**Kick-off: low-profile steering servo for 1/10 and 1/12 scale cars**

Our customer runs indoor racing centres with their own fleets of 1/10 and 1/12 scale cars, and mends them at the track between heats. Full-height servos no longer fit under the newer bodies, and worn steering gears keep cars off the carpet. They need a low-profile steering servo, 1,500 a year.

**What it must do**
- 1.08 N m at stall on 7.4 V. That is 5.5 kg of pull on the 20 mm horn they use, for moments at a time.
- 60 degrees in 0.04 s, unloaded, on 7.4 V.
- At least 60 degrees of swing each side of neutral.
- Hold 0.15 N m without a time limit, for long corners.
- No more than 1 degree of free play at the horn.

**What it must fit**
- The chassis opening for a standard 40 x 20 mm servo body, with M3 screws and rubber grommets on 48.6 x 10.2 mm.
- No more than 21 mm deep below the mounting ears, and 40 mm high overall, output shaft included.
- Their stock of horns: 25-tooth servo spline, M3 screw.
- A receiver up to 140 mm away, with three 0.64 mm square pins at 2.54 mm, giving 4.8 to 7.4 V and the usual position pulse.
- No more than 70 g with its lead.

**Where it lives**
- -5 to 50 C, with carpet fluff, dust and the odd damp floor. No water rating is asked for.
- Wheels hit kerbs and other cars all day.
- The customer's mechanics must be able to change worn gears with hand tools and no soldering.

**Our side**

We are a precision shop for small metal parts. Our finest gear hob is module 0.3, and we cannot grind a bore smaller than 3 mm.

## Design

**What the horn asks of the shaft**

The stall torque of 1.08 N m on a 20 mm horn is a side pull of 54 N at the top of the shaft. The speed, 60 degrees in 0.04 s, is 250 rpm. These two figures and the 21 mm below the ears shape almost everything else.

The body is 40 x 20 and the ears' underside lies at 19 mm. A round motor standing upright can be 17 mm across and still leave a wall. Laid flat, the same motor takes 17 mm of height instead of 13.2, and needs a right-angle mesh. So it stands, pinion up, at the end away from the output. I choose a coreless motor over an iron-cored one because steering is all reversals, and a wire cup has little inertia.

A motor of this size should give 2.3 mN m/A with 1.15 ohm, and 30,000 rpm at 7.4 V. With 0.06 ohm in lead, bridge and shunt it draws 7.4 / 1.21 = 6.1 A at stall. Less its own friction, that makes 13.7 mN m. The supplier must confirm these figures.

**A ratio with very little room**

I count about 0.91 efficiency per mesh, or 0.68 for four. Torque then needs at least 1.08 / (0.0137 x 0.68) = 116 to 1, and speed allows at most 30,000 / 250 = 120 to 1. I settle on 12:48, 13:47, 15:45 and 14:38, which is 117.8 to 1.

Three meshes would lose less and need only about 105 to 1, or 4.7 each. But a 12-tooth pinion at module 0.3 then wants a 57-tooth wheel, about 17.5 mm over its tips, and the gear room is 17.2 wide. So there are four meshes.

Four meshes in a row would not fit in 40 mm, so the train folds back on itself. Gears 1 and 3 share one long pin. Gear 2 turns on a short pin directly above the motor. The first three meshes all have 9.0 mm centres, which makes this possible. The motor pinion is in the way of the short pin's foot, so a small tower on the deck bridges over it, with a window towards gear 1. Gear 2 is shaped as a hat that covers the tower.

Tooth force rises from 13.7 / 1.8 = 8 N at the motor to 1,080 / 7.6 = 142 N at the output. The last mesh therefore gets module 0.4 and a 3 mm face; the others stay at 0.3. I estimate 1,610 MPa on the output flanks at stall. That calls for case-hardened 16MnCr5, and the two meshes before it get the same. The first mesh is fast and lightly loaded, so it is brass on 7075 aluminium, which keeps the inertia down. All pinions have a positive profile shift, as 12 to 15 teeth would otherwise be undercut.

The pins are bought 2 mm needle rollers. At stall the long one carries 142 N and about 65 N from gear 3, both to the same side. It sees roughly 420 N mm, or 420 / 0.785 = 540 MPa in bending, which is a job for hardened steel. Gears 1 and 2 run straight on the pins with 0.03 play. Gear 3's play shows most at the horn, so it gets a bronze bush with 0.01.

**Holding the output**

The output wheel, shaft and spline are one piece, in two ball bearings 11.75 mm apart. Putting both bearings above the wheel would add height, so one sits in the boss on top and the other flush in the deck. With the horn pull and the tooth force at their worst together, the upper one takes 54 x 19.05 / 11.75 + 151 x 6.45 / 11.75 = 170 N, and the lower about 100 N when the two forces oppose each other. An MR106 (218 N static) and an MR95 (169 N) carry that. Through the spline, between its 5.3 root and the M3 thread, stall torque makes about 41 MPa of shear.

The potentiometer sits under the deck in line with the output. Its slit shaft is 1.80 over the flats and enters a 1.72 slot, so its two prongs stay pressed against the gear. There is no play in the measurement, and the gear still pulls off by hand.

The controller is to keep within 90 degrees each side. At 100 degrees a 2 mm pin in the wheel meets lugs in the top case, with 1,080 / 5.5 = 196 N at stall.

**A case that is also the frame and the cooler**

A moulded plastic case would be lighter, but 1,500 a year hardly justifies the moulds, and plastic would hold in the motor's heat. The case also sets every gear centre. So there are three pieces milled from 6061-T6 and anodised black: top case, middle case with the deck, and bottom cover. Oval lips with 0.01 play a side locate them, and eight M2 screws go into the middle case. The bearing seat, bush seats and stops of the top case are cut in one set-up. Four grooves round the middle case add surface, and leave 0.8 mm of wall beside the motor.

A 0.6 mm O-ring lies in each seam and one on the shaft. The shaft's ring enters its gland over a 20 degree lead-in, so that it isn't cut on the way in.

**Current and wires**

The board sits on a ledge beside the motor, held with silicone. The three 22 AWG wires leave through a rubber strain relief that the cover squeezes into a notch. The wires to motor and potentiometer have slack, so the board swings out. The plug's contacts are good for 3 A and the motor for a steady 1.3 A, and stall draws 6.1 A. The controller must therefore fold back to 1.3 A after half a second. That firmware is still to be written.

**Putting it together, and apart**

The deck first gets its bearing, a bush and the short pin. Motor, potentiometer, board and lead go in from below. From above come gear 1, the long pin, gear 2, the output gear and gear 3, all greased, then the top case with its bearing, shaft ring and bushes. Then the cover closes the underside. With the servo out of the car, a mechanic takes off the horn, undoes four screws with a 1.3 mm hex key and lifts the gears out in reverse.

**Check against the brief**

- Stall torque: not shown with a cool winding. 13.7 mN m x 117.8 x 0.68 = 1.1 N m leaves only 2% in hand, and both the motor figures and the 0.68 are estimates. At 50 C the copper's resistance is about 10% higher, which leaves about 1.0 N m: missed there.
- Speed: missed. At full running speed 255 rpm gives 0.039 s, but getting up to speed and the drag of the train come on top, and 1 ms is too little for them. This and the torque at 50 C call for a stronger motor on a lower ratio, to be worked out with its run-up and the steady hold. There are 2 mm of depth left for it, but it will draw more than 6.1 A at stall, so the controller's 6.5 A limit and the load on the plug's contacts must be worked out again too.
- Swing: met, 90 degrees each side against the 60 asked, with the stops at 100.
- Steady hold: about 0.2 N m at 1.3 A, with 1.3² x 1.15 = 1.9 W in the winding. To be tested at 50 C.
- Free play: tooth backlash alone gives 0.29 degrees; with the bores I estimate 0.6. To be tested.
- Size: met, 19 mm below the ears (limit 21) and 34.6 mm overall (limit 40).
- Mount, spline and receiver pins: met, with a 40 x 20 mm body, ear holes on 48.6 x 10.2 mm, 25 teeth with an M3 thread, and sockets for 0.64 mm pins at 2.54 mm. Lead with plug: met, about 160 mm for a receiver 140 mm away.
- Supply and pulse: not shown until the firmware is written and the board has run from 4.8 to 7.4 V.
- Mass: met by adding up the pieces, about 60 g, and some 2 g more for the lead's wires. Of the 70 g allowed, that leaves about 8 g for the board's components and for what the new motor and its plug add. I was aiming for 54.5 g; the metal case is the largest share.
- Temperature, dust and damp: to be tested.
- Gear changes: met for the output gear and gears 1 to 3. Missed for the motor's pinion, which is pressed on its shaft, so a worn one means a new motor and soldering. The motor's wires must get a small plug at the board that bears the stall current, so that motor and pinion change as one; room for it is still to be found.
- Kerb knocks: to be tested. There is no slip clutch, so a hard knock, or a run into a stop at full speed, can damage teeth. I left one out for the height, and the risk stays open. Against knocks the car's linkage needs a sprung servo saver that gives way above 54 N, and against the stops the controller must brake before the pin reaches them. Tests of both must show that the teeth last. The customer has still to be asked whether the cars have such a saver or can take one.

Two things need watching on the first lot. The 2.03 bores of pinions 1 and 2 are reamed before hardening, since we can't grind them, and must be tried on a pin afterwards. The motor's pilot bore and the pin seats are cut from opposite sides of the middle case, so the second set-up has to be probed from the first.

The model that follows has none of these changes yet. I won't release it without the new motor, its ratio and its plug, nor before it has passed all the tests in the list, with the servo saver in the car for the knocks.

design.py (build123d, millimetres) builds the pieces and their assembly, and ends with product, the parts list, where each made piece names the folder of its shop programs. Its other words: bodies: what moves as one, the first standing still; joins: how the copies of a body hold; joints: a tree, each at 0 in the pose drawn; stops: copies that meet at the end of a range; couples: gears, screws, belts and cables; cables: drawn only; order: each copy with the way it comes from, and how far; show: about six seconds of the product at work; yearly: how many are made in a year; spec: the ratings, loads, sizes and flows of such a product; drives: what moves each axis; tools: tool points with their payload. Part 1 of 2:

FILE: design.py
"""Low-profile digital steering servo: aluminium case, coreless motor, four metal spur meshes, 25-tooth output."""
from math import acos, cos, degrees, pi, radians, sin, sqrt, tan

from build123d import *


# ---- Case. The three case pieces share one origin: on the floor, under the middle of the case.
LENGTH, WIDTH, CORNER_R = 40, 20, 1.5
LOW_SEAM, HIGH_SEAM, TOP_FACE = 2, 19, 26.6
EDGE_R, SEAM_BREAK, LEAD_IN = 0.5, 0.15, 0.2
EAR_SPAN, EAR_WIDTH, EAR_THICK, EAR_TIP_R, EAR_ROOT_R = 54.6, 18.2, 2.4, 0.8, 1.6
EAR_BLEND_R, EAR_BREAK, EAR_BREAK_FROM = 1, 0.25, 21.9
MOUNT_X, MOUNT_Y, MOUNT_D, MOUNT_SLOT, MOUNT_MOUTH_R = 48.6, 10.2, 4.5, 3.3, 0.3  # standard servo mount, for M3 grommets
PAD_WIDTH, PAD_END, PAD_BOW_R, PAD_CORNER_R, PAD_TOP, PAD_CHAMFER = 17.4, 16, 45, 2.5, 28.3, 1.1
BOSS_D, BOSS_TOP, BOSS_CHAMFER = 12.4, 29.7, 0.8
LABEL_X, LABEL_LENGTH, LABEL_WIDTH, LABEL_R, LABEL_THICK, LABEL_GAP = 5.8, 15.6, 13, 1.2, 0.1, 0.1
GROOVES, GROOVE_LOW, GROOVE_PITCH, GROOVE_WIDTH, GROOVE_DEPTH = 4, 6.1, 3.25, 1.3, 0.6
DIMPLE_X, DIMPLE_BALL_D, DIMPLE_DEPTH = 10, 8, 0.25  # in the bottom
SCREW_X, SCREW_Y, SCREW_D, SCREW_CLEAR = 35.4, 15.4, 2, 2.2
FLAT_HEAD_D, FLAT_HEAD_SINK_D, SOCKET_FLATS, SOCKET_DEPTH = 3.5, 3.6, 1.3, 0.8  # M2 small countersunk head, for a 1.3 hex key
SCREW_HEAD_D, SCREW_HEAD_H, SCREW_BORE_D = 3.5, 1.3, 3.8  # JIS B1111 M2 pan head
TOP_SCREW_LENGTH, COVER_SCREW_LENGTH, SCREW_THREAD, SCREW_DRILL, SCREW_DRILL_DEPTH = 12, 5, 5.2, 1.6, 6.5

# ---- Axes
OUTPUT_X = -10
LONG_PIN_X = OUTPUT_X + 10.4
MOTOR_X = LONG_PIN_X + 9  # the short pin stands over the motor

# ---- Rooms, lips and seal glands
ROOM_R, LIP_PLAY, LIP_WALL, PILOT_HEIGHT, COVER_LIP_HEIGHT = 8.6, 0.01, 0.8, 2, 1.1
LIP_R = ROOM_R - LIP_PLAY
WHEEL_RELIEF_D, WHEEL_RELIEF_Z = 16.1, 20.2  # in the pilot lip, round the output wheel
SEAL_CORD, GLAND_WIDE, GLAND_DEEP = 0.6, 0.75, 0.48  # 20% squeeze, 79% fill
COVER_FLOOR, LEDGE, LEDGE_R = 0.8, 5.5, 7.8
DECK_LOW, DECK_UNDER, DECK_TOP = 13.2, 15, 16.8
LUG_FOOT, LUG_R, LUG_BACK_X, GEAR_ROOF, CEILING, CEILING_R, CEILING_END = 23.8, 1.3, 2, 25.7, 26.2, 7.3, 15
TOWER_D, TOWER_TOP, TOWER_BORE, TOWER_ROOF, TOWER_CLEAR_R = 6.8, 21.6, 4.8, 18.7, 7.55

# ---- Gear train: (module, teeth, profile shift, thinning for backlash), 117.8 : 1 in all
# At stall the four meshes carry 8, 22, 64 and 142 N, and their flanks 490, 1040, 1460 and 1610 MPa:
# the first is brass on aluminium, the other three are case-hardened steel. The output's free play is 0.6 deg.
MOTOR_PINION, WHEEL_1 = (0.3, 12, 0.4, 0.02), (0.3, 48, -0.4, 0.02)  # the finest hob is module 0.3
PINION_1, WHEEL_2 = (0.3, 13, 0.4, 0.015), (0.3, 47, -0.4, 0.015)  # the pinion's tips stay 0.15 outside the output wheel's
PINION_2, WHEEL_3 = (0.3, 15, 0.4, 0.015), (0.3, 45, -0.4, 0.015)
PINION_3, OUTPUT_WHEEL = (0.4, 14, 0.3, 0.01), (0.4, 38, -0.3, 0.01)
PRESSURE_ANGLE, END_PLAY = 20, 0.05
PIN_D, LONG_PIN, SHORT_PIN, PIN_PLAY = 2, 11.8, 7.8, 0.3  # DIN 5402 needle rollers, a push fit in their bushes
# Gears 1 and 2 run in grease, straight on the pins. Gear 3, whose play the output shows most, runs close in a bronze bush.
RUNNING_PLAY, CLOSE_PLAY, PILOT_PLAY = 0.03, 0.01, 0.01
GEAR_BORE, GEAR_BUSH_D, GEAR_BUSH_FLANGE = PIN_D + RUNNING_PLAY, 3, 0.3
PRESS = 0.02  # hubs, pin bushes and the motor's shaft are knurled, and drawn plain
BUSH_D, BUSH_LENGTH, BUSH_FLANGE_D, BUSH_FLANGE = 3.5, 1.3, 4, 0.3  # the flange over gear 2 stays outside the tips of gear 3
BUSH_BORE = PIN_D + CLOSE_PLAY  # as reamed; pressing the bush in closes it to a push fit
BUSH_SEAT = BUSH_LENGTH + END_PLAY
PIN_FOOT = DECK_TOP - BUSH_SEAT
SHORT_PIN_FOOT = CEILING + BUSH_SEAT - PIN_PLAY - SHORT_PIN
MOTOR_PINION_Z, MOTOR_PINION_FACE = 16.3, 2.1
WHEEL_1_FACE, PINION_1_FACE, HUB_1_D = 1, 2.2, 3.3
WHEEL_2_Z, WHEEL_2_FACE, HAT_D, HAT_BORE, HAT_HEIGHT, HAT_CROWN = 18.5, 1.5, 8.6, 7.3, 5, 1.7
HUB_2_D, HUB_2_LENGTH, PINION_2_FACE = 3.9, 1.85, 2.35
PINION_3_FACE, WHEEL_3_FACE, HUB_3_D = 3.45, 2, 4.7
GEAR_1_Z = DECK_TOP + BUSH_FLANGE + END_PLAY
GEAR_3_Z = GEAR_1_Z + WHEEL_1_FACE + PINION_1_FACE + END_PLAY
SMALL_BREAK = 0.1

# ---- Output gear
SPLINE_TEETH, SPLINE_D, SPLINE_ROOT_D, SPLINE_FLANK = 25, 5.9, 5.3, 0.5  # 25T servo spline, 90 deg serration
SPLINE_TOP, SPLINE_LENGTH, SPLINE_CHAMFER = 34.6, 4.7, 0.45
HORN_THREAD, HORN_THREAD_DEPTH, HORN_DRILL, HORN_DRILL_DEPTH, HORN_SINK_D = 3, 5, 2.5, 6.5, 3.4  # M3 horn screw
HORN_RADIUS = 20  # the usual steering horn, at which the load is rated
OUTPUT_Z, OUTPUT_FACE, OUTPUT_HUB_D, OUTPUT_NECK_D, OUTPUT_ROOT_R, OUTPUT_PLAY, JOURNAL_END = 20.5, 3, 6.6, 5.5, 0.5, 0.1, 14.4
# The wheel lies between two bearings 11.75 apart. Stall torque and the horn's pull together load them with 170 and 100 N at most.
UPPER_BEARING, UPPER_BEARING_Z = (6, 10, 2.5), 26.05  # MR106: bore, outside, width; static rating 218 N
LOWER_BEARING = (5, 9, 2.5)  # MR95, flush in the deck; static rating 169 N
LOWER_BEARING_Z = DECK_TOP - LOWER_BEARING[2]
UPPER_RELIEF_D, LOWER_RELIEF_D, RELIEF_DEEP, SHAFT_HOLE = 8.6, 7.8, 0.15, 6.2
# The potentiometer's shaft is slit. Its two prongs press on the slot with about 4 N: no backlash, and the gear slides on and off.
KEY_FLATS, KEY_GRIP, KEY_SLIT, KEY_SLOT_LENGTH, KEY_SLOT_DEPTH, KEY_FUNNEL_D = 1.8, 0.08, 0.7, 3.6, 3, 3.8
TRAVEL, STOP_ANGLE = 90, 100  # the controller's range, and the hard stops beyond it
STOP_D, STOP_LENGTH, STOP_HEIGHT, STOP_RADIUS, COVE_D = 2, 5, 1.9, 5.5, 2.1  # each lug cradles the pin in a cove
UPPER_SEAT_D, LOWER_SEAT_D = UPPER_BEARING[1] - PRESS / 2, LOWER_BEARING[1] - PRESS / 2  # N7; the inner rings are a push fit
UPPER_SEAT_TOP = UPPER_BEARING_Z + UPPER_BEARING[2]
# The shaft ring goes in greased, over an ISO 3601-2 lead-in with rounded edges. Its mouth also clears the bearing's inner ring.
RING_LEAD_IN, RING_LEAD_ANGLE, RING_LEAD_R, UPPER_RELIEF_DEEP = 0.35, 20, 0.1, 0.05
SHAFT_GLAND_D, SHAFT_GLAND_MOUTH, SHAFT_GLAND_TOP = UPPER_BEARING[0] + 2 * GLAND_DEEP, UPPER_SEAT_TOP + UPPER_RELIEF_DEEP, UPPER_SEAT_TOP + GLAND_WIDE

# ---- Motor and potentiometer, each located by a pilot in a reamed bore and clocked by two screws
MOTOR_D, MOTOR_CAN, MOTOR_CAP_D, MOTOR_CAP, MOTOR_NOSE_D, MOTOR_NOSE, MOTOR_SHAFT_D = 17, 11.7, 14.6, 1.5, 5, 1.1, 2
MOTOR_PILOT_DEPTH, MOTOR_SCREW_SPAN, MOTOR_THREAD, MOTOR_TAB_Y, MOTOR_TAB_REACH = 2, 11, 2.8, 2.4, 7.9
SMALL_SCREW_D, SMALL_SCREW_CLEAR, SMALL_HEAD_D, SMALL_HEAD_H, SMALL_SCREW_LENGTH = 1.6, 1.8, 3.2, 1.3, 4
POT_SIZE, POT_R, POT_HEIGHT, POT_BUSH_D, POT_BUSH, POT_SHAFT_D, POT_SHAFT_PLAY, POT_SHAFT_TOP = 9.6, 1.6, 3.5, 4, 0.9, 2.5, 0.03, 17
POT_SCREW_X, POT_SCREW_SPAN, POT_FLANGE, POT_FLANGE_REACH = 6.9, 6.4, 1.6, 8.6
POT_PIN_X, POT_PIN_PITCH, POT_PIN = -3.5, 2.5, 0.8

# ---- Board
BOARD_THICK, BOARD_R, BOARD_END_X, BOARD_FRONT_X, BOARD_MOTOR_R, BOARD_CORNER_R = 0.8, 8.4, -16.4, 2, 8.9, 0.5
BOARD_Z = LEDGE - BOARD_THICK
LEAD_PAD_X, LEAD_PAD_PITCH, MOTOR_PAD_X, POT_PAD_X, POT_PAD_PITCH = -13, 2.1, -1.4, -3.6, 1.2
SHEET_THICK, SHEET_R, MOTOR_WIRE_D, POT_WIRE_D = 0.2, 7.4, 0.9, 0.6
# Slack in the potentiometer's and the motor's wires, so that the board swings out
LOOP_X, LOOP_Z, LOOP_Y = -8.4, 7.4, {-1: -7, 0: 5, 1: 7}
MOTOR_LOOP_X, MOTOR_LOOP_Y, MOTOR_LOOP_Z, MOTOR_LOOP_R = -5, 4.1, 1.9, 2.8

# ---- Strain relief, lead and plug
WIRE_D, LEAD_Z = 1.4, 4  # 22 AWG
NOSE_LENGTH, NOSE_ROOT, NOSE_TIP, NOSE_R = 4.8, (6.6, 3.3), (5.9, 3.1), 0.5
COLLAR_LENGTH, COLLAR_WIDTH, COLLAR_HEIGHT = 1, 8, 4
NOTCH_WIDTH, NOTCH_TOP, ANCHOR_WIDTH, ANCHOR_END = 6, 5.5, 8, 3.3
NECK_SQUEEZE, LEAD_GRIP = 0.4, 0.2  # the cover squeezes the neck by 10%, the passage the wires by 14%
PLUG_LENGTH, PLUG_WIDTH, PLUG_THICK, PLUG_PITCH = 14.5, 7.9, 2.7, 2.54  # JR servo plug
PLUG_COLLAR, PLUG_SWELL, PLUG_KEY, PLUG_CELL, PLUG_WALL = 5, 0.3, 0.6, 1.7, 0.8
WINDOW_END, LATCH_END, LATCH_WIDTH = 11.2, 9, 1.1
PLUG_AT, PLUG_YAW, PLUG_DIP, PLUG_ROLL = (-98, -86, 6.05), 201, 7.7, -118
PLUG_PLACE = Pos(PLUG_AT) * Rot(Z=PLUG_YAW) * Rot(Y=PLUG_DIP) * Rot(X=PLUG_ROLL)
LEAD_PATH = [(-35, 0, 3.2, 10), (-44, 0, 2.3, 25), (-55, -1, 1.7, 35), (-65, -3, 1.9, 45), (-72.5, -10, 2.8, 65), (-78, -21, 5.5, 85),
             (-78.5, -30.5, 10, 110), (-75.5, -39, 14.5, 150), (-73, -48, 17, 175), (-73, -59.5, 16.5, 180), (-75, -70, 13.5, 170),
             (-78, -77, 10.5, 155), (-83.5, -82, 8, 145), (-91, -84.5, 6.8, 130)]

UP = (Align.CENTER, Align.CENTER, Align.MIN)
DOWN = (Align.CENTER, Align.CENTER, Align.MAX)


def level(z):
    return Plane.XY.offset(z)


def rim(part, z):
    """The edges of a part that lie at height z."""
    return [e for e in part.edges() if abs(e.bounding_box().min.Z - z) < 1e-4 and abs(e.bounding_box().max.Z - z) < 1e-4]


def seat(d, depth, lead_in=SMALL_BREAK):
    """A flat-bottomed hole from z = 0 down, with a chamfered mouth."""
    with BuildPart() as p:
        with BuildSketch(Plane.XZ):
            Polygon((0, 0), (d / 2 + lead_in, 0), (d / 2, -lead_in), (d / 2, -depth), (0, -depth), align=None)
        revolve(axis=Axis.Z)
    return p.part


def blind_thread():
    """An M2 hole from z = 0 down, and its tap drill."""
    with BuildPart() as p:
        Cylinder(SCREW_D / 2, SCREW_THREAD, align=DOWN)
        Cylinder(SCREW_DRILL / 2, SCREW_DRILL_DEPTH, align=DOWN)
    return p.part


def tip_d(gear):
    module, teeth, shift, _ = gear
    return module * (teeth + 2 + 2 * shift)


def gear_outline(gear):
    """Involute spur teeth, the first one on +X."""
    module, teeth, shift, thinning = gear
    alpha, pitch_r, tip_r = radians(PRESSURE_ANGLE), module * teeth / 2, tip_d(gear) / 2
    base_r, root_r = pitch_r * cos(alpha), tip_r - 2.25 * module
    thick = module * (pi / 2 + 2 * shift * tan(alpha)) - thinning

    def flank(r, tooth, side):
        roll = acos(min(base_r / r, 1))
        angle = 2 * pi * tooth / teeth + side * (thick / (2 * pitch_r) + tan(alpha) - alpha - tan(roll) + roll)
        return Vector(r * cos(angle), r * sin(angle))

    start_r = max(base_r, root_r)
    radii = (start_r, (3 * start_r + 2 * tip_r) / 5, tip_r)
    edges = []
    for k in range(teeth):
        rise, fall = [flank(r, k, -1) for r in radii], [flank(r, k, 1) for r in reversed(radii)]
        edges += [Edge.make_three_point_arc(*rise), Edge.make_line(rise[-1], fall[0]), Edge.make_three_point_arc(*fall),
                  Edge.make_line(flank(root_r, k, 1), flank(root_r, k + 1, -1))]
        if root_r < base_r:
            edges += [Edge.make_line(flank(root_r, k, -1), rise[0]), Edge.make_line(fall[-1], flank(root_r, k, 1))]
    return Face(Wire(edges))


def room(radius):
    """The oval that rooms, lips and seals follow; one end is centred on the output."""
    with BuildSketch() as s:
        SlotCenterToCenter(-2 * OUTPUT_X, 2 * radius)
    return s.sketch


def screw_places():
    return GridLocations(SCREW_X, SCREW_Y, 2, 2)


def ear_outline():
    """The top case at the height of its ears."""
    with BuildSketch() as s:
        RectangleRounded(LENGTH, WIDTH, CORNER_R)
        RectangleRounded(EAR_SPAN, EAR_WIDTH, EAR_TIP_R)
        fillet([v for v in s.vertices() if abs(abs(v.Y) - EAR_WIDTH / 2) < 1e-4 and abs(v.X) < LENGTH / 2], EAR_ROOT_R)
        with GridLocations(MOUNT_X, MOUNT_Y, 2, 2):
            Circle(MOUNT_D / 2, mode=Mode.SUBTRACT)
        with GridLocations(EAR_SPAN, MOUNT_Y, 2, 2):
            Rectangle(EAR_SPAN - MOUNT_X, MOUNT_SLOT, mode=Mode.SUBTRACT)
        fillet([v for v in s.vertices() if abs(v.X) > MOUNT_X / 2 and abs(abs(abs(v.Y) - MOUNT_Y / 2) - MOUNT_SLOT / 2) < 1e-4], MOUNT_MOUTH_R)
    return s.sketch


def ear_profile():
    """The ears with their upper edges broken, and between them their outline up to the top face."""
    with BuildPart() as p:
        with BuildSketch(level(HIGH_SEAM)):
            add(ear_outline())
        extrude(amount=EAR_THICK)
        chamfer(rim(p, HIGH_SEAM + EAR_THICK), EAR_BREAK)
        with BuildSketch(level(HIGH_SEAM)):
            add(ear_outline())
            Rectangle(2 * EAR_BREAK_FROM, 2 * WIDTH, mode=Mode.INTERSECT)
        extrude(amount=TOP_FACE - HIGH_SEAM)
    return p.part


def pad_outline():
    """Round at the output, bowed at the motor end."""
    half = PAD_WIDTH / 2
    corner_x = PAD_END - PAD_BOW_R + sqrt(PAD_BOW_R ** 2 - half ** 2)
    with BuildSketch() as s:
        with BuildLine():
            ThreePointArc((OUTPUT_X, half), (OUTPUT_X - half, 0), (OUTPUT_X, -half))
            Line((OUTPUT_X, -half), (corner_x, -half))
            ThreePointArc((corner_x, -half), (PAD_END, 0), (corner_x, half))
            Line((corner_x, half), (OUTPUT_X, half))
        make_face()
        fillet(s.vertices().group_by(Axis.X)[-1], PAD_CORNER_R)
    return s.sketch


def label_recess():
    with BuildSketch() as s:
        with Locations((LABEL_X, 0)):
            RectangleRounded(LABEL_LENGTH + 2 * LABEL_GAP, LABEL_WIDTH + 2 * LABEL_GAP, LABEL_R + LABEL_GAP)
    return s.sketch


def groove_floor():
    with BuildSketch() as s:
        RectangleRounded(LENGTH - 2 * GROOVE_DEPTH, WIDTH - 2 * GROOVE_DEPTH, CORNER_R - GROOVE_DEPTH / 2)
    return s.sketch


def lug_room():
    """The upper part of the gear room. Two lugs stand in it, which the stop pin meets."""
    reach = STOP_ANGLE - degrees((COVE_D - STOP_D) / 2 / STOP_RADIUS)
    with BuildSketch() as sweep_room:
        Circle(ROOM_R)
        with Locations((STOP_D / 4, 0)):
            Rectangle(WIDTH, WIDTH, align=(Align.MAX, Align.CENTER), mode=Mode.INTERSECT)
        fillet(sweep_room.vertices().group_by(Axis.X)[-1], LUG_R)
        SlotArc(Edge.make_circle(STOP_RADIUS, start_angle=180 - reach, end_angle=180 + reach), COVE_D)
    with BuildSketch() as s:
        add(sweep_room.sketch.moved(Pos(OUTPUT_X, 0)))
        with Locations((OUTPUT_X, 0)):
            Circle(UPPER_SEAT_D / 2)
        with Locations((LONG_PIN_X, 0)):
            Circle(CEILING_R)
        with Locations(((LUG_BACK_X - OUTPUT_X) / 2, 0)):
            SlotCenterToCenter(-OUTPUT_X - LUG_BACK_X, 2 * ROOM_R)
    return s.sketch


def ceiling_room():
    """The recess under the pad, for gear 3 and the pinion that drives it."""
    start = LONG_PIN_X - CEILING_R
    with BuildSketch() as s:
        with Locations(((start + CEILING_END) / 2, 0)):
            SlotOverall(CEILING_END - start, 2 * CEILING_R)
    return s.sketch


def shaft_gland():
    """Half section of the relief over the upper bearing, the lead-in and the shaft ring's gland."""
    r, lead_end = SHAFT_GLAND_D / 2, SHAFT_GLAND_MOUTH + RING_LEAD_IN
    mouth_r = r + RING_LEAD_IN * tan(radians(RING_LEAD_ANGLE))
    with BuildSketch() as s:
        Polygon((0, UPPER_SEAT_TOP), (UPPER_RELIEF_D / 2, UPPER_SEAT_TOP), (UPPER_RELIEF_D / 2, SHAFT_GLAND_MOUTH), (mouth_r, SHAFT_GLAND_MOUTH),
                (r, lead_end), (r, SHAFT_GLAND_TOP), (0, SHAFT_GLAND_TOP), align=None)
        fillet([v for v in s.vertices() if UPPER_SEAT_TOP + 1e-4 < v.Y < lead_end + 1e-4 and v.X < mouth_r + 1e-4], RING_LEAD_R)
    return s.sketch


def tower_outline():
    """The tower over the motor pinion, cut back where gear 1 comes down past it."""
    with BuildSketch() as s:
        with Locations((MOTOR_X, 0)):
            Circle(TOWER_D / 2)
        with Locations((LONG_PIN_X, 0)):
            Circle(TOWER_CLEAR_R, mode=Mode.SUBTRACT)
    return s.sketch


def motor_pocket():
    with BuildSketch() as s:
        with Locations(((MOTOR_X - OUTPUT_X) / 2, 0)):
            SlotCenterToCenter(-OUTPUT_X - MOTOR_X, 2 * ROOM_R)
    return s.sketch


def motor_screw_places():
    return [(MOTOR_X, side * MOTOR_SCREW_SPAN / 2) for side in (-1, 1)]


def pot_screw_places():
    return [(OUTPUT_X + POT_SCREW_X, side * POT_SCREW_SPAN / 2) for side in (-1, 1)]


def make_top_case():
    ear_top = HIGH_SEAM + EAR_THICK
    with BuildPart() as p:
        # The walls blend into a plate, from which the ears are cut
        with Locations((0, 0, HIGH_SEAM)):
            Box(2 * LENGTH, 2 * WIDTH, EAR_THICK, align=UP)
        with BuildSketch(level(ear_top)):
            RectangleRounded(LENGTH, WIDTH, CORNER_R)
        extrude(amount=TOP_FACE - ear_top)
        fillet([e for e in rim(p, ear_top) if abs(e.center().X) < EAR_SPAN / 2 and abs(e.center().Y) < WIDTH], EAR_BLEND_R)
        add(ear_profile(), mode=Mode.INTERSECT)
        fillet(rim(p, TOP_FACE), EDGE_R)
        with BuildSketch(level(TOP_FACE)):
            add(pad_outline())
        extrude(amount=PAD_TOP - TOP_FACE)
        chamfer(rim(p, PAD_TOP), PAD_CHAMFER)
        with Locations((OUTPUT_X, 0, PAD_TOP)):
            Cylinder(BOSS_D / 2, BOSS_TOP - PAD_TOP, align=UP)
        chamfer(rim(p, BOSS_TOP), BOSS_CHAMFER)
        with BuildSketch(level(PAD_TOP)):
            add(label_recess())
        extrude(amount=-LABEL_THICK, mode=Mode.SUBTRACT)
        with Locations(level(TOP_FACE)), screw_places():
            CounterSinkHole(SCREW_CLEAR / 2, FLAT_HEAD_SINK_D / 2, counter_sink_angle=90)
        # Seal gland, gear room and stop lugs
        for outline, top in ((room(LIP_R + GLAND_WIDE), HIGH_SEAM + GLAND_DEEP), (room(ROOM_R), LUG_FOOT), (lug_room(), GEAR_ROOF),
                             (ceiling_room(), CEILING)):
            with BuildSketch(level(HIGH_SEAM)):
                add(outline)
            extrude(amount=top - HIGH_SEAM, mode=Mode.SUBTRACT)
        # Bearing seat, shaft hole, shaft ring gland with its lead-in, and bush seats
        for d, top in ((UPPER_SEAT_D, UPPER_SEAT_TOP), (SHAFT_HOLE, BOSS_TOP)):
            with Locations((OUTPUT_X, 0, GEAR_ROOF)):
                Cylinder(d / 2, top - GEAR_ROOF, align=UP, mode=Mode.SUBTRACT)
        with BuildSketch(Plane.XZ.shift_origin((OUTPUT_X, 0, 0))):
            add(shaft_gland())
        revolve(axis=Axis((OUTPUT_X, 0, 0), (0, 0, 1)), mode=Mode.SUBTRACT)
        with Locations(*[Plane((x, 0, CEILING), z_dir=(0, 0, -1)) for x in (LONG_PIN_X, MOTOR_X)]):
            add(seat(BUSH_D, BUSH_SEAT), mode=Mode.SUBTRACT)
    return p.part


def make_middle_case():
    with BuildPart() as p:
        with BuildSketch(level(LOW_SEAM)):
            RectangleRounded(LENGTH, WIDTH, CORNER_R)
        extrude(amount=HIGH_SEAM - LOW_SEAM)
        chamfer(rim(p, HIGH_SEAM), SEAM_BREAK)
        with BuildSketch(*[level(GROOVE_LOW + k * GROOVE_PITCH) for k in range(GROOVES)]):
            Rectangle(LENGTH + 1, WIDTH + 1)
            add(groove_floor(), mode=Mode.SUBTRACT)
        extrude(amount=GROOVE_WIDTH, mode=Mode.SUBTRACT)
        # Pilot lip and gear deck
        with BuildSketch(level(HIGH_SEAM)):
            add(room(LIP_R))
        extrude(amount=PILOT_HEIGHT)
        chamfer(rim(p, HIGH_SEAM + PILOT_HEIGHT), LEAD_IN)
        with BuildSketch(level(DECK_TOP)):
            add(room(LIP_R - LIP_WALL))
        extrude(amount=TOWER_TOP - DECK_TOP, mode=Mode.SUBTRACT)
        with Locations((OUTPUT_X, 0, WHEEL_RELIEF_Z)):
            Cylinder(WHEEL_RELIEF_D / 2, PILOT_HEIGHT, align=UP, mode=Mode.SUBTRACT)
        # Tower for the short pin, and seats for the long pin's bush and the lower bearing
        with BuildSketch(level(DECK_TOP)):
            add(tower_outline())
        extrude(amount=TOWER_TOP - DECK_TOP)
        with Locations((MOTOR_X, 0, TOWER_TOP)):
            add(seat(PIN_D, TOWER_TOP - SHORT_PIN_FOOT), mode=Mode.SUBTRACT)
        with Locations((LONG_PIN_X, 0, DECK_TOP)):
            add(seat(BUSH_D, BUSH_SEAT), mode=Mode.SUBTRACT)
        with Locations((OUTPUT_X, 0, DECK_TOP)):
            add(seat(LOWER_SEAT_D, LOWER_BEARING[2], LEAD_IN), mode=Mode.SUBTRACT)
            Hole(LOWER_RELIEF_D / 2, LOWER_BEARING[2] + RELIEF_DEEP)
        # Seal gland, board room with its ledge, motor pocket, and the pilot bores for motor and potentiometer
        for outline, top in ((room(LIP_R + GLAND_WIDE), LOW_SEAM + GLAND_DEEP), (room(ROOM_R), LEDGE), (room(LEDGE_R), DECK_LOW), (motor_pocket(), DECK_UNDER)):
            with BuildSketch(level(LOW_SEAM)):
                add(outline)
            extrude(amount=top - LOW_SEAM, mode=Mode.SUBTRACT)
        with Locations(Plane((MOTOR_X, 0, DECK_UNDER), z_dir=(0, 0, -1))):
            add(seat(MOTOR_NOSE_D + PILOT_PLAY, MOTOR_PILOT_DEPTH, LEAD_IN), mode=Mode.SUBTRACT)
            Hole(TOWER_BORE / 2, TOWER_ROOF - DECK_UNDER)
        with Locations(Plane((OUTPUT_X, 0, DECK_LOW), z_dir=(0, 0, -1))):
            add(seat(POT_BUSH_D + PILOT_PLAY, LOWER_BEARING_Z - DECK_LOW), mode=Mode.SUBTRACT)
        with BuildSketch(level(DECK_LOW)):
            with Locations(*motor_screw_places()):
                Circle(SMALL_SCREW_CLEAR / 2)
            with Locations(*pot_screw_places()):
                Circle(SMALL_SCREW_D / 2)
        extrude(amount=DECK_TOP - DECK_LOW, mode=Mode.SUBTRACT)
        # Tapped from both seams, for the top case and the cover
        for seam in (level(HIGH_SEAM), level(LOW_SEAM).reverse()):
            with Locations(seam), screw_places():
                add(blind_thread(), mode=Mode.SUBTRACT)
        # Notch for the strain relief
        with Locations((-LENGTH / 2, 0, LOW_SEAM)):
            Box(2 * ANCHOR_END, NOTCH_WIDTH, NOTCH_TOP - LOW_SEAM, align=UP, mode=Mode.SUBTRACT)
    return p.part


def make_bottom_cover():
    with BuildPart() as p:
        with BuildSketch():
            RectangleRounded(LENGTH, WIDTH, CORNER_R)
        extrude(amount=LOW_SEAM)
        fillet(rim(p, 0), EDGE_R)
        chamfer(rim(p, LOW_SEAM), SEAM_BREAK)
        # Pilot lip and tray
        with BuildSketch(level(LOW_SEAM)):
            add(room(LIP_R))
        extrude(amount=COVER_LIP_HEIGHT)
        chamfer(rim(p, LOW_SEAM + COVER_LIP_HEIGHT), LEAD_IN)
        with BuildSketch(level(COVER_FLOOR)):
            add(room(LIP_R - LIP_WALL))
        extrude(amount=LOW_SEAM + COVER_LIP_HEIGHT, mode=Mode.SUBTRACT)
        with Locations(Plane.XY.reverse()), screw_places():
            CounterBoreHole(SCREW_CLEAR / 2, SCREW_BORE_D / 2, SCREW_HEAD_H)
        with Locations((DIMPLE_X, 0, DIMPLE_DEPTH - DIMPLE_BALL_D / 2)):
            Sphere(DIMPLE_BALL_D / 2, mode=Mode.SUBTRACT)
    return p.part


def make_output_gear():
    """Wheel, shaft and spline in one; z = 0 is the wheel's underside."""
    top, end, spline_r = SPLINE_TOP - OUTPUT_Z, JOURNAL_END - OUTPUT_Z, SPLINE_D / 2
    with BuildPart() as p:
        with BuildSketch():
            add(gear_outline(OUTPUT_WHEEL))
        extrude(amount=OUTPUT_FACE)
        Cylinder(OUTPUT_HUB_D / 2, UPPER_BEARING_Z - OUTPUT_PLAY - OUTPUT_Z, align=UP)
        Cylinder(UPPER_BEARING[0] / 2, top - SPLINE_LENGTH, align=UP)
        with BuildSketch(level(top - SPLINE_LENGTH)):
            Circle(spline_r)
            with PolarLocations(SPLINE_ROOT_D / 2 + SPLINE_FLANK / sqrt(2), SPLINE_TEETH, start_angle=180):
                Rectangle(SPLINE_FLANK, SPLINE_FLANK, rotation=45, mode=Mode.SUBTRACT)
        extrude(amount=SPLINE_LENGTH)
        with BuildSketch(Plane.XZ):
            Polygon((spline_r - SPLINE_CHAMFER, top), (spline_r + SPLINE_CHAMFER, top - 2 * SPLINE_CHAMFER), (spline_r + SPLINE_CHAMFER, top), align=None)
        revolve(axis=Axis.Z, mode=Mode.SUBTRACT)
        with Locations((0, 0, top)):
            CounterSinkHole(HORN_THREAD / 2, HORN_SINK_D / 2, HORN_THREAD_DEPTH, 90)
            Hole(HORN_DRILL / 2, HORN_DRILL_DEPTH)
        # Neck and journal for the lower bearing, slot and funnel for the potentiometer's flats, hole for the stop pin
        Cylinder(OUTPUT_NECK_D / 2, OUTPUT_Z - DECK_TOP, align=DOWN)
        Cylinder(LOWER_BEARING[0] / 2, -end, align=DOWN)
        chamfer(rim(p, end), LEAD_IN)
        fillet([e for e in rim(p, 0) + rim(p, OUTPUT_FACE) if e.is_closed], OUTPUT_ROOT_R)
        with BuildSketch(level(end)):
            SlotOverall(KEY_SLOT_LENGTH, KEY_FLATS - KEY_GRIP)
        extrude(amount=KEY_SLOT_DEPTH, mode=Mode.SUBTRACT)
        with Locations((0, 0, end)):
            Cone(KEY_FUNNEL_D / 2, 0, KEY_FUNNEL_D / 2, align=UP, mode=Mode.SUBTRACT)
        with Locations((-STOP_RADIUS, 0, OUTPUT_FACE)):
            Hole(STOP_D / 2)
    return p.part


def wheel(gear, face, bore):
    with BuildPart() as p:
        with BuildSketch():
            add(gear_outline(gear))
        extrude(amount=face)
        with Locations((0, 0, face)):
            CounterSinkHole(bore / 2, bore / 2 + SMALL_BREAK, counter_sink_angle=90)
    return p.part


def pinion(gear, face, hub_d, hub_length, bore):
    """Teeth below z = 0, and above them a knurled hub on which the wheel is pressed."""
    with BuildPart() as p:
        with BuildSketch():
            add(gear_outline(gear))
        extrude(amount=-face)
        Cylinder((hub_d + PRESS) / 2, hub_length, align=UP)
        chamfer(rim(p, hub_length), SMALL_BREAK)
        with Locations((0, 0, hub_length)):
            CounterSinkHole(bore / 2, bore / 2 + SMALL_BREAK, counter_sink_angle=90)
    return p.part


def make_motor_pinion():
    return wheel(MOTOR_PINION, MOTOR_PINION_FACE, MOTOR_SHAFT_D)


def make_gear_1_wheel():
    return wheel(WHEEL_1, WHEEL_1_FACE, HUB_1_D)


def make_gear_1_pinion():
    return pinion(PINION_1, PINION_1_FACE, HUB_1_D, WHEEL_1_FACE, GEAR_BORE)


def make_gear_2_wheel():
    """A hat that covers the tower."""
    with BuildPart() as p:
        with BuildSketch():
            add(gear_outline(WHEEL_2))
        extrude(amount=WHEEL_2_FACE)
        Cylinder(HAT_D / 2, HAT_HEIGHT, align=UP)
        chamfer(rim(p, HAT_HEIGHT), LEAD_IN)
        with Locations(Plane.XY.reverse()):
            CounterBoreHole(HUB_2_D / 2, HAT_BORE / 2, HAT_HEIGHT - HAT_CROWN)
        with Locations((0, 0, HAT_HEIGHT)):
            add(seat(HUB_2_D, HAT_CROWN), mode=Mode.SUBTRACT)
    return p.part


def make_gear_2_pinion():
    return pinion(PINION_2, PINION_2_FACE, HUB_2_D, HUB_2_LENGTH, GEAR_BORE)


def make_gear_3_wheel():
    return wheel(WHEEL_3, WHEEL_3_FACE, HUB_3_D)


def make_gear_3_pinion():
    return pinion(PINION_3, PINION_3_FACE, HUB_3_D, WHEEL_3_FACE - GEAR_BUSH_FLANGE, GEAR_BUSH_D)


def make_gear_bush():
    """Pressed into gear 3 down to its flange, then sized with a ball; z = 0 is the face under the flange."""
    length = PINION_3_FACE + WHEEL_3_FACE - GEAR_BUSH_FLANGE - END_PLAY
    with BuildPart() as p:
        Cylinder((GEAR_BUSH_D + PRESS / 2) / 2, length, align=DOWN)
        chamfer(rim(p, -length), SMALL_BREAK)
        Cylinder(BUSH_FLANGE_D / 2, GEAR_BUSH_FLANGE, align=UP)
        with Locations(level(-length).reverse()):
            CounterSinkHole((PIN_D + CLOSE_PLAY) / 2, (PIN_D + CLOSE_PLAY) / 2 + SMALL_BREAK, counter_sink_angle=90)
    return p.part


def make_pin_bush():
    """z = 0 is the face under the flange; the flange takes the gear's thrust."""
    with BuildPart() as p:
        Cylinder((BUSH_D + PRESS) / 2, BUSH_LENGTH, align=DOWN)
        chamfer(rim(p, -BUSH_LENGTH), SMALL_BREAK)
        Cylinder(BUSH_FLANGE_D / 2, BUSH_FLANGE, align=UP)
        with Locations((0, 0, BUSH_FLANGE)):
            CounterSinkHole(BUSH_BORE / 2, BUSH_BORE / 2 + SMALL_BREAK, counter_sink_angle=90)
    return p.part


def lead_passage():
    with BuildSketch() as s:
        SlotCenterToCenter(2 * WIRE_D, WIRE_D - LEAD_GRIP)
    return s.sketch


def make_strain_relief():
    """Built in the case's frame. Collar and anchor clasp the end wall; the cover presses the neck into the notch."""
    wall = Plane.YZ.offset(-LENGTH / 2)
    with BuildPart() as p:
        for reach, size in ((COLLAR_LENGTH, NOSE_ROOT), (COLLAR_LENGTH + NOSE_LENGTH, NOSE_TIP)):
            with BuildSketch(wall.offset(-reach)), Locations((0, LEAD_Z)):
                RectangleRounded(*size, NOSE_R)
        loft()
        with BuildSketch(wall), Locations((0, LEAD_Z)):
            RectangleRounded(COLLAR_WIDTH, COLLAR_HEIGHT, NOSE_R)
        extrude(amount=-COLLAR_LENGTH)
        # Neck and anchor, stepped over the seam ring and the cover's lip
        with BuildSketch(level(LOW_SEAM)):
            with Locations((-LENGTH / 2, 0)):
                Rectangle(ANCHOR_END, ANCHOR_WIDTH, align=(Align.MIN, Align.CENTER))
            add(room(ROOM_R), mode=Mode.INTERSECT)
            with Locations((-LENGTH / 2, 0)):
                Rectangle(ANCHOR_END, NOTCH_WIDTH + NECK_SQUEEZE, align=(Align.MIN, Align.CENTER))
        extrude(amount=NOTCH_TOP + NECK_SQUEEZE - LOW_SEAM)
        for radius, height in ((LIP_R + GLAND_WIDE, GLAND_DEEP), (ROOM_R + LIP_PLAY, COVER_LIP_HEIGHT)):
            with BuildSketch(level(LOW_SEAM)):
                add(room(radius))
            extrude(amount=height, mode=Mode.SUBTRACT)
        with BuildSketch(level(LOW_SEAM)):
            add(room(ROOM_R + LIP_PLAY))
            Rectangle(LENGTH, 3 * WIRE_D, mode=Mode.INTERSECT)
        extrude(amount=LEAD_Z - LOW_SEAM, mode=Mode.SUBTRACT)
        with BuildSketch(wall), Locations((0, LEAD_Z)):
            add(lead_passage())
        extrude(amount=COLLAR_LENGTH + NOSE_LENGTH, both=True, mode=Mode.SUBTRACT)
    return p.part


def make_label():
    with BuildPart() as p:
        with BuildSketch():
            RectangleRounded(LABEL_LENGTH, LABEL_WIDTH, LABEL_R)
        extrude(amount=LABEL_THICK)
    return p.part


def make_insulating_sheet():
    with BuildPart() as p:
        with BuildSketch():
            add(room(SHEET_R))
        extrude(amount=SHEET_THICK)
    return p.part


def board_outline():
    """Cut back round the motor, and square where the strain relief comes in."""
    with BuildSketch() as s:
        add(room(BOARD_R))
        with Locations(((BOARD_END_X + BOARD_FRONT_X) / 2, 0)):
            Rectangle(BOARD_FRONT_X - BOARD_END_X, WIDTH, mode=Mode.INTERSECT)
        with Locations((MOTOR_X, 0)):
            Circle(BOARD_MOTOR_R, mode=Mode.SUBTRACT)
        fillet(s.vertices().group_by(Axis.X)[-1], BOARD_CORNER_R)
    return s.sketch


def make_control_board():
    with BuildPart() as p:
        with BuildSketch():
            add(board_outline())
        extrude(amount=BOARD_THICK)
    return p.part


# ---- Bought parts

def make_motor():
    """Shell, nose, magnet on its tube, and brush cap with two solder tabs; z = 0 is the mounting face."""
    with BuildPart() as p:
        Cylinder(MOTOR_D / 2, MOTOR_CAN, align=DOWN)
        chamfer(rim(p, 0), 0.3)
        Cylinder(MOTOR_CAP_D / 2, MOTOR_CAN + MOTOR_CAP, align=DOWN)
        Cylinder(MOTOR_NOSE_D / 2, MOTOR_NOSE, align=UP)
        chamfer(rim(p, MOTOR_NOSE), LEAD_IN)
        with Locations((0, 0, -MOTOR_CAN - MOTOR_CAP / 2)), GridLocations(0, 2 * MOTOR_TAB_Y, 1, 2):
            Box(MOTOR_TAB_REACH, 1.4, 0.3, align=(Align.MAX, Align.CENTER, Align.CENTER))
        with BuildSketch(Plane.XZ):  # the room in which the winding turns
            Polygon((0, MOTOR_NOSE), (1.02, MOTOR_NOSE), (1.02, -10), (6.2, -10), (6.2, -3), (7.4, -3), (7.4, -11.2), (2, -11.2), (2, -12.6), (0, -12.6), align=None)
        revolve(axis=Axis.Z, mode=Mode.SUBTRACT)
        with GridLocations(0, MOTOR_SCREW_SPAN, 1, 2):
            Cylinder(SMALL_SCREW_D / 2, MOTOR_THREAD, align=DOWN, mode=Mode.SUBTRACT)
    return p.part


def make_motor_rotor():
    """Shaft with a knurled end, commutator and ironless cup winding."""
    top, r = MOTOR_PINION_Z + MOTOR_PINION_FACE - DECK_UNDER, MOTOR_SHAFT_D / 2
    knurl_r = r + PRESS / 2
    with BuildPart() as p:
        with BuildSketch(Plane.XZ):
            Polygon((0, top), (r - LEAD_IN, top), (knurl_r, top - LEAD_IN), (knurl_r, top - MOTOR_PINION_FACE), (r, top - MOTOR_PINION_FACE),
                    (r, -10.2), (6.45, -10.2), (6.45, -3.3), (7.15, -3.3), (7.15, -10.9), (1.6, -10.9), (1.6, -12.4), (0, -12.4), align=None)
        revolve(axis=Axis.Z)
    return p.part


def make_potentiometer():
    """z = 0 is the face that bears on the deck; the bush is its pilot."""
    with BuildPart() as p:
        with BuildSketch():
            RectangleRounded(POT_SIZE, POT_SIZE, POT_R)
        extrude(amount=-POT_HEIGHT)
        with BuildSketch():
            RectangleRounded(POT_FLANGE_REACH, POT_SIZE, POT_R, align=(Align.MIN, Align.CENTER))
            with Locations((POT_SCREW_X, 0)), GridLocations(0, POT_SCREW_SPAN, 1, 2):
                Circle(SMALL_SCREW_CLEAR / 2, mode=Mode.SUBTRACT)
        extrude(amount=-POT_FLANGE)
        Cylinder(POT_BUSH_D / 2, POT_BUSH, align=UP)
        chamfer(rim(p, POT_BUSH), SMALL_BREAK)
        with Locations((POT_PIN_X, 0, -POT_HEIGHT)), GridLocations(0, POT_PIN_PITCH, 1, 3):
            Box(0.3, 0.9, POT_PIN, align=DOWN)
        with Locations((0, 0, POT_BUSH)):
            Hole((POT_SHAFT_D + POT_SHAFT_PLAY) / 2, POT_BUSH + POT_HEIGHT - 1)
    return p.part


def make_potentiometer_shaft():
    """Two flats, and between them a slit that makes two springy prongs."""
    top = POT_SHAFT_TOP - DECK_LOW
    with BuildPart() as p:
        with Locations((0, 0, top)):
            Cylinder(POT_SHAFT_D / 2, top + POT_HEIGHT - 1 - END_PLAY, align=DOWN)
        with Locations((0, 0, POT_BUSH)), GridLocations(0, KEY_FLATS + POT_SHAFT_D, 1, 2):
            Box(POT_SHAFT_D, POT_SHAFT_D, top, align=UP, mode=Mode.SUBTRACT)
        chamfer(rim(p, top), LEAD_IN)
        with Locations((0, 0, POT_BUSH)):
            Box(POT_SIZE, KEY_SLIT, top, align=UP, mode=Mode.SUBTRACT)
    return p.part


def bearing_ring(bearing, outer):
    """One ring of a miniature ball bearing; the outer one carries the balls and their cage."""
    bore, outside, width = bearing
    land = bore + (outside - bore) / 4
    with BuildPart() as p:
        with BuildSketch():
            Circle((outside if outer else land) / 2)
            Circle((land + 0.06 if outer else bore) / 2, mode=Mode.SUBTRACT)
        extrude(amount=width)
        chamfer(p.edges().filter_by(GeomType.CIRCLE).group_by(SortBy.RADIUS)[-1 if outer else 0], SMALL_BREAK)
        if outer:
            with BuildSketch(level(0), level(width - SMALL_BREAK)):
                Circle((outside - land + bore) / 2)
            extrude(amount=SMALL_BREAK, mode=Mode.SUBTRACT)
    return p.part


def make_upper_outer_ring():
    return bearing_ring(UPPER_BEARING, True)


def make_upper_inner_ring():
    return bearing_ring(UPPER_BEARING, False)


def make_lower_outer_ring():
    return bearing_ring(LOWER_BEARING, True)


def make_lower_inner_ring():
    return bearing_ring(LOWER_BEARING, False)


def pin(d, length):
    with BuildPart() as p:
        Cylinder(d / 2, length, align=UP)
        chamfer(rim(p, 0) + rim(p, length), d / 10)
    return p.part


def make_long_pin():
    return pin(PIN_D, LONG_PIN)


def make_short_pin():
    return pin(PIN_D, SHORT_PIN)


def make_stop_pin():
    # A coiled pin, drawn solid and at the size of its hole
    return pin(STOP_D, STOP_LENGTH)


def pan_screw(d, length, head_d, head_h):
    """Pan head with a cross recess; the shank points to -z."""
    with BuildPart() as p:
        Cylinder(head_d / 2, head_h, align=UP)
        fillet(rim(p, head_h), 0.6 * head_h)
        Cylinder(d / 2, length, align=DOWN)
        chamfer(rim(p, -length), d / 8)
        with BuildSketch(Plane.XZ, Plane.YZ):
            Polygon((-0.55 * d, head_h), (-0.15 * d, 0.2 * head_h), (0.15 * d, 0.2 * head_h), (0.55 * d, head_h), align=None)
        extrude(amount=d / 8, both=True, mode=Mode.SUBTRACT)
    return p.part


def make_top_screw():
    """Countersunk head with a hexagon socket; z = 0 is its top."""
    with BuildPart() as p:
        Cylinder(SCREW_D / 2, TOP_SCREW_LENGTH, align=DOWN)
        chamfer(rim(p, -TOP_SCREW_LENGTH), SCREW_D / 8)
        Cone(SCREW_D / 2, FLAT_HEAD_D / 2, (FLAT_HEAD_D - SCREW_D) / 2, align=DOWN)
        with BuildSketch():
            RegularPolygon(SOCKET_FLATS / 2, 6, major_radius=False)
        extrude(amount=-SOCKET_DEPTH, mode=Mode.SUBTRACT)
    return p.part


def make_cover_screw():
    return pan_screw(SCREW_D, COVER_SCREW_LENGTH, SCREW_HEAD_D, SCREW_HEAD_H)

def make_small_screw():
    return pan_screw(SMALL_SCREW_D, SMALL_SCREW_LENGTH, SMALL_HEAD_D, SMALL_HEAD_H)


def make_shaft_ring():
    with BuildPart() as p:
        Torus((UPPER_BEARING[0] + SEAL_CORD) / 2, SEAL_CORD / 2)
    return p.part


def make_seam_ring():
    """An O-ring as it lies, stretched round a lip."""
    path = room(LIP_R + SEAL_CORD / 2).face().outer_wire()
    with BuildPart() as p:
        with BuildSketch(Plane(path @ 0, z_dir=path % 0)):
            Circle(SEAL_CORD / 2)
        sweep(path=path)
    return p.part


def make_plug_housing():
    """x runs from the wires' end to the tip; the latch windows face +z."""
    with BuildPart() as p:
        with BuildSketch(Plane.YZ) as s:
            Rectangle(PLUG_WIDTH, PLUG_THICK)
            chamfer(s.vertices().group_by(Axis.Y)[0], PLUG_KEY)  # the two bevels key the plug
        extrude(amount=PLUG_LENGTH)
        with BuildSketch(Plane.YZ), Locations((0, -PLUG_SWELL / 2)):
            Rectangle(PLUG_WIDTH + 2 * PLUG_SWELL, PLUG_THICK + PLUG_SWELL)
        extrude(amount=PLUG_COLLAR)
        for size, length in ((PLUG_CELL, PLUG_LENGTH - PLUG_WALL), (1.2, PLUG_LENGTH)):
            with BuildSketch(Plane.YZ), GridLocations(PLUG_PITCH, 0, 3, 1):
                Rectangle(size, size)
            extrude(amount=length, mode=Mode.SUBTRACT)
        with BuildSketch(), GridLocations(0, PLUG_PITCH, 1, 3), Locations((PLUG_COLLAR, 0)):
            Rectangle(WINDOW_END - PLUG_COLLAR, PLUG_CELL, align=(Align.MIN, Align.CENTER))
            Rectangle(LATCH_END - PLUG_COLLAR, LATCH_WIDTH, align=(Align.MIN, Align.CENTER), mode=Mode.SUBTRACT)
        extrude(amount=PLUG_THICK, mode=Mode.SUBTRACT)
        with Locations((LATCH_END, 0, PLUG_CELL / 2)):  # ahead of the latches the window runs right across
            Box(WINDOW_END - LATCH_END, PLUG_WIDTH, PLUG_THICK, align=(Align.MIN, Align.CENTER, Align.MIN), mode=Mode.SUBTRACT)
    return p.part


def make_plug_contact():
    """A crimp barrel, and a box socket for a 0.64 square pin with a shoulder ahead of the latch."""
    with BuildPart() as p:
        with BuildSketch(Plane.YZ.offset(2)):
            Rectangle(PLUG_CELL, PLUG_CELL)
        extrude(amount=PLUG_LENGTH - PLUG_WALL - 2)
        with Locations((LATCH_END, 0, PLUG_CELL / 2)):
            Box(1.4, LATCH_WIDTH, 0.3, align=(Align.MIN, Align.CENTER, Align.MIN))
        with BuildSketch(Plane.YZ.offset(PLUG_LENGTH)):
            Rectangle(0.64, 0.64)
        extrude(amount=-7, mode=Mode.SUBTRACT)
    return p.part


def half_tooth(gear):
    """Turns an even pinion so that a gap faces its wheel's tooth."""
    return Rot(Z=180 / gear[1])


if __name__ == "__main__":
    flip = Rot(X=180)
    bush, seam_ring, contact = make_pin_bush(), make_seam_ring(), make_plug_contact()
    top_screw, cover_screw, small_screw = make_top_screw(), make_cover_screw(), make_small_screw()
    assembly = Compound(children=[
        Location() * make_middle_case(),  # Middle case-1
        Location() * make_top_case(),  # Top case-1
        Location() * make_bottom_cover(),  # Bottom cover-1
        *[Pos(Z=TOP_FACE - (FLAT_HEAD_SINK_D - FLAT_HEAD_D) / 2) * place * top_screw for place in screw_places()],  # Top screw
        *[Pos(Z=SCREW_HEAD_H) * place * flip * cover_screw for place in screw_places()],  # Cover screw
        Pos(Z=LOW_SEAM + GLAND_DEEP / 2) * seam_ring,  # Seam ring-1
        Pos(Z=HIGH_SEAM + GLAND_DEEP / 2) * seam_ring,  # Seam ring-2
        Pos(LABEL_X, 0, PAD_TOP - LABEL_THICK) * make_label(),  # Label-1
        Pos(OUTPUT_X, 0, OUTPUT_Z) * make_output_gear(),  # Output gear-1
        Pos(OUTPUT_X - STOP_RADIUS, 0, OUTPUT_Z + OUTPUT_FACE + STOP_HEIGHT - STOP_LENGTH) * make_stop_pin(),  # Stop pin-1
        Pos(OUTPUT_X, 0, UPPER_BEARING_Z) * make_upper_outer_ring(),  # Upper bearing outer ring-1
        Pos(OUTPUT_X, 0, UPPER_BEARING_Z) * make_upper_inner_ring(),  # Upper bearing inner ring-1
        Pos(OUTPUT_X, 0, LOWER_BEARING_Z) * make_lower_outer_ring(),  # Lower bearing outer ring-1
        Pos(OUTPUT_X, 0, LOWER_BEARING_Z) * make_lower_inner_ring(),  # Lower bearing inner ring-1
        Pos(OUTPUT_X, 0, SHAFT_GLAND_TOP - SEAL_CORD / 2) * make_shaft_ring(),  # Shaft ring-1
        Pos(LONG_PIN_X, 0, PIN_FOOT) * make_long_pin(),  # Long pin-1
        Pos(MOTOR_X, 0, SHORT_PIN_FOOT) * make_short_pin(),  # Short pin-1
        Pos(LONG_PIN_X, 0, DECK_TOP) * bush,  # Pin bush-1
        *[Pos(x, 0, CEILING) * flip * bush for x in (LONG_PIN_X, MOTOR_X)],  # Pin bush
        Pos(LONG_PIN_X, 0, GEAR_1_Z) * make_gear_1_wheel(),  # Gear 1 wheel-1
        Pos(LONG_PIN_X, 0, GEAR_1_Z + WHEEL_1_FACE) * flip * make_gear_1_pinion(),  # Gear 1 pinion-1
        Pos(MOTOR_X, 0, WHEEL_2_Z) * make_gear_2_wheel(),  # Gear 2 wheel-1
        Pos(MOTOR_X, 0, WHEEL_2_Z + HAT_HEIGHT) * flip * make_gear_2_pinion(),  # Gear 2 pinion-1
        Pos(LONG_PIN_X, 0, GEAR_3_Z + PINION_3_FACE + WHEEL_3_FACE) * flip * make_gear_3_wheel(),  # Gear 3 wheel-1
        Pos(LONG_PIN_X, 0, GEAR_3_Z + PINION_3_FACE) * half_tooth(PINION_3) * make_gear_3_pinion(),  # Gear 3 pinion-1
        Pos(LONG_PIN_X, 0, GEAR_3_Z + PINION_3_FACE + WHEEL_3_FACE - GEAR_BUSH_FLANGE) * make_gear_bush(),  # Gear bush-1
        Pos(MOTOR_X, 0, DECK_UNDER) * make_motor(),  # Motor-1
        Pos(MOTOR_X, 0, DECK_UNDER) * make_motor_rotor(),  # Motor rotor-1
        Pos(MOTOR_X, 0, MOTOR_PINION_Z + MOTOR_PINION_FACE) * half_tooth(MOTOR_PINION) * flip * make_motor_pinion(),  # Motor pinion-1
        *[Pos(x, y, DECK_TOP) * small_screw for x, y in motor_screw_places()],  # Small screw
        Pos(OUTPUT_X, 0, DECK_LOW) * make_potentiometer(),  # Potentiometer-1
        Pos(OUTPUT_X, 0, DECK_LOW) * make_potentiometer_shaft(),  # Potentiometer shaft-1
        *[Pos(x, y, DECK_LOW - POT_FLANGE) * flip * small_screw for x, y in pot_screw_places()],  # Small screw
        Pos(Z=BOARD_Z) * make_control_board(),  # Control board-1
        Pos(Z=COVER_FLOOR) * make_insulating_sheet(),  # Insulating sheet-1
        Location() * make_strain_relief(),  # Strain relief-1
        PLUG_PLACE * make_plug_housing(),  # Plug housing-1
        *[PLUG_PLACE * Pos(Y=k * PLUG_PITCH) * contact for k in (-1, 0, 1)],  # Plug contact
    ])


def wire(d, finish, *points):
    """A wire on the case, through (place, direction) pairs."""
    return {"d": d, "finish": finish, "through": [["case", [round(v, 3) for v in at], [round(v, 3) for v in Vector(way).normalized()]] for at, way in points]}


def lead_wire(k):
    """Wire k of the ribbon, from its pad through the strain relief to its contact: -1 ground, 0 plus, 1 signal."""
    mouth = Vector(-LENGTH / 2 - COLLAR_LENGTH - NOSE_LENGTH, k * WIRE_D, LEAD_Z)
    rear, crimp = [(PLUG_PLACE * Pos(x, -k * PLUG_PITCH)).position for x in (0, 2)]
    middle = [Vector(mouth.X, 0, LEAD_Z), *[Vector(row[:3]) for row in LEAD_PATH], Vector(PLUG_AT)]
    points = [((LEAD_PAD_X, k * LEAD_PAD_PITCH, LEAD_Z), (-1, 0, 0)), ((-LENGTH / 2 + ANCHOR_END, k * WIRE_D, LEAD_Z), (-1, 0, 0)), (mouth, (-1, 0, 0))]
    for before, here, after, row in zip(middle, middle[1:], middle[2:], LEAD_PATH):
        way = ((after - here).normalized() + (here - before).normalized()).normalized()
        side, twist = way.cross(Vector(0, 0, 1)).normalized(), radians(row[3])
        points.append((here + (side * cos(twist) + side.cross(way) * sin(twist)) * k * WIRE_D, way))
    return wire(WIRE_D, "black PVC", *points, (rear, crimp - rear), (crimp, crimp - rear))


def motor_wire(side, finish):
    """From the motor's tab round a loop under the board, and up through its pad."""
    tab_z, r = DECK_UNDER - MOTOR_CAN - MOTOR_CAP / 2, MOTOR_LOOP_R
    return wire(MOTOR_WIRE_D, finish, ((MOTOR_X - MOTOR_TAB_REACH, side * MOTOR_TAB_Y, tab_z), (-1, 0, 0)),
                ((MOTOR_LOOP_X, side * (MOTOR_LOOP_Y - r), MOTOR_LOOP_Z), (-1, 0, 0)),
                ((MOTOR_LOOP_X - r, side * MOTOR_LOOP_Y, MOTOR_LOOP_Z), (0, side, 0)),
                ((MOTOR_LOOP_X, side * (MOTOR_LOOP_Y + r), MOTOR_LOOP_Z), (1, 0, 0)),
                ((MOTOR_PAD_X, side * MOTOR_TAB_Y, BOARD_Z), (0, -0.5 * side, 1)))


def pot_wire(k, finish):
    pin_x, pin_y, pad_y, side = OUTPUT_X + POT_PIN_X, k * POT_PIN_PITCH, k * POT_PAD_PITCH, k or 1
    high = LOOP_Z if k else LOOP_Z + 1.5 * POT_WIRE_D  # the middle wire passes over its neighbour
    return wire(POT_WIRE_D, finish, ((pin_x, pin_y, DECK_LOW - POT_HEIGHT - POT_PIN), (0, 0, -1)),
                ((pin_x + 1.2, pin_y + 2 * side, LOOP_Z), (0.6, side, 0)),
                ((LOOP_X, LOOP_Y[k], high), (1, 0, 0)),
                ((POT_PAD_X - 0.5, pad_y + 2.4 * side, high), (0.25, -side, 0)),
                ((POT_PAD_X, pad_y, LEDGE), (0, 0, -1)))


def made(name, material, finish):
    return {name: {"folder": name.lower().replace(" ", "_"), "material": material, "finish": finish}}


def hinge(name, x):
    return {"name": name, "type": "hinge", "on": "case", "moves": name, "at": [x, 0, OUTPUT_Z], "axis": [0, 0, 1]}


def mesh(follows, drive, small, large, between):
    return {"follows": follows, "drive": drive, "ratio": -large[1] / small[1], "between": between}


def put(copies, way, travel=20):
    return {"put": copies, "from": way, "travel": travel}


def gear_group(n, wheel_from, *more):
    return {"group": f"gear {n}", "steps": [{"put": [f"Gear {n} pinion-1"]}, put([f"Gear {n} wheel-1"], wheel_from), *more]}


ABOVE, BELOW = [0, 0, 1], [0, 0, -1]
ALUMINIUM, GEAR_STEEL, BRASS, BLACK = "aluminium 6061-T6", "case-hardening steel 16MnCr5", "brass C360", "black anodised"
MOTOR = "coreless DC motor 17 x 13, 7.4 V 10 W, 1.15 ohm, 2.3 mNm/A, 30000 rpm, 14.4 mNm at stall"
POT = "servo potentiometer 5 kOhm, 220 deg, slit flatted shaft"
PLUG = "JR servo plug 7.4 V, 3 poles at 2.54 mm, with gold-plated crimp contacts"
UPPER, LOWER = "ball bearing MR106 6x10x2.5", "ball bearing MR95 5x9x2.5"

product = {
    "name": "Low-profile high-voltage digital RC servo",
    "yearly": 1500,
    "pieces": {
        **made("Top case", ALUMINIUM, BLACK),
        **made("Middle case", ALUMINIUM, BLACK),
        **made("Bottom cover", ALUMINIUM, BLACK),
        **made("Output gear", GEAR_STEEL, "nickel"),
        **made("Gear 3 pinion", GEAR_STEEL, "steel"),
        **made("Gear 3 wheel", GEAR_STEEL, "steel"),
        **made("Gear 2 pinion", GEAR_STEEL, "steel"),
        **made("Gear 2 wheel", GEAR_STEEL, "steel"),
        **made("Gear 1 pinion", GEAR_STEEL, "steel"),
        **made("Gear 1 wheel", "aluminium 7075-T6", "aluminium"),
        **made("Motor pinion", BRASS, "brass"),
        **made("Gear bush", "phosphor bronze", "bronze"),
        **made("Pin bush", BRASS, "brass"),
        **made("Strain relief", "rubber NBR", "black rubber"),
        **made("Label", "PET", "#c9b077 plastic"),
        **made("Insulating sheet", "PET", "white plastic"),
        **made("Control board", "FR4", "green plastic"),
        "Motor": {"bought": MOTOR, "material": "steel", "finish": "nickel", "grams": 12.5,
                  "threads": [{"male": False, "d": SMALL_SCREW_D, "pitch": 0.35, "from": [0, y, 0], "to": [0, y, -MOTOR_THREAD]} for _, y in motor_screw_places()]},
        "Motor rotor": {"bought": MOTOR, "material": "copper", "finish": "copper", "grams": 2},
        "Potentiometer": {"bought": POT, "material": "PBT-GF30", "finish": "black plastic", "grams": 0.8},
        "Potentiometer shaft": {"bought": POT, "material": "acetal (POM)", "finish": "black plastic", "grams": 0.05},
        "Upper bearing outer ring": {"bought": UPPER, "material": "bearing steel 100Cr6", "finish": "steel", "grams": 0.4},
        "Upper bearing inner ring": {"bought": UPPER, "material": "bearing steel 100Cr6", "finish": "steel", "grams": 0.15},
        "Lower bearing outer ring": {"bought": LOWER, "material": "bearing steel 100Cr6", "finish": "steel", "grams": 0.4},
        "Lower bearing inner ring": {"bought": LOWER, "material": "bearing steel 100Cr6", "finish": "steel", "grams": 0.15},
        "Long pin": {"bought": "hardened and ground needle roller DIN 5402 2x11.8", "material": "bearing steel 100Cr6", "finish": "steel"},
        "Short pin": {"bought": "hardened and ground needle roller DIN 5402 2x7.8", "material": "bearing steel 100Cr6", "finish": "steel"},
        "Stop pin": {"bought": "coiled spring pin ISO 8748 2x5", "material": "spring steel", "finish": "blackened steel"},
        "Top screw": {"bought": "small-head countersunk socket screw M2x12", "material": "bolt steel 23MnB4", "finish": "blackened steel",
                      "threads": [{"male": True, "d": SCREW_D, "pitch": 0.4, "from": [0, 0, -1], "to": [0, 0, -TOP_SCREW_LENGTH]}]},
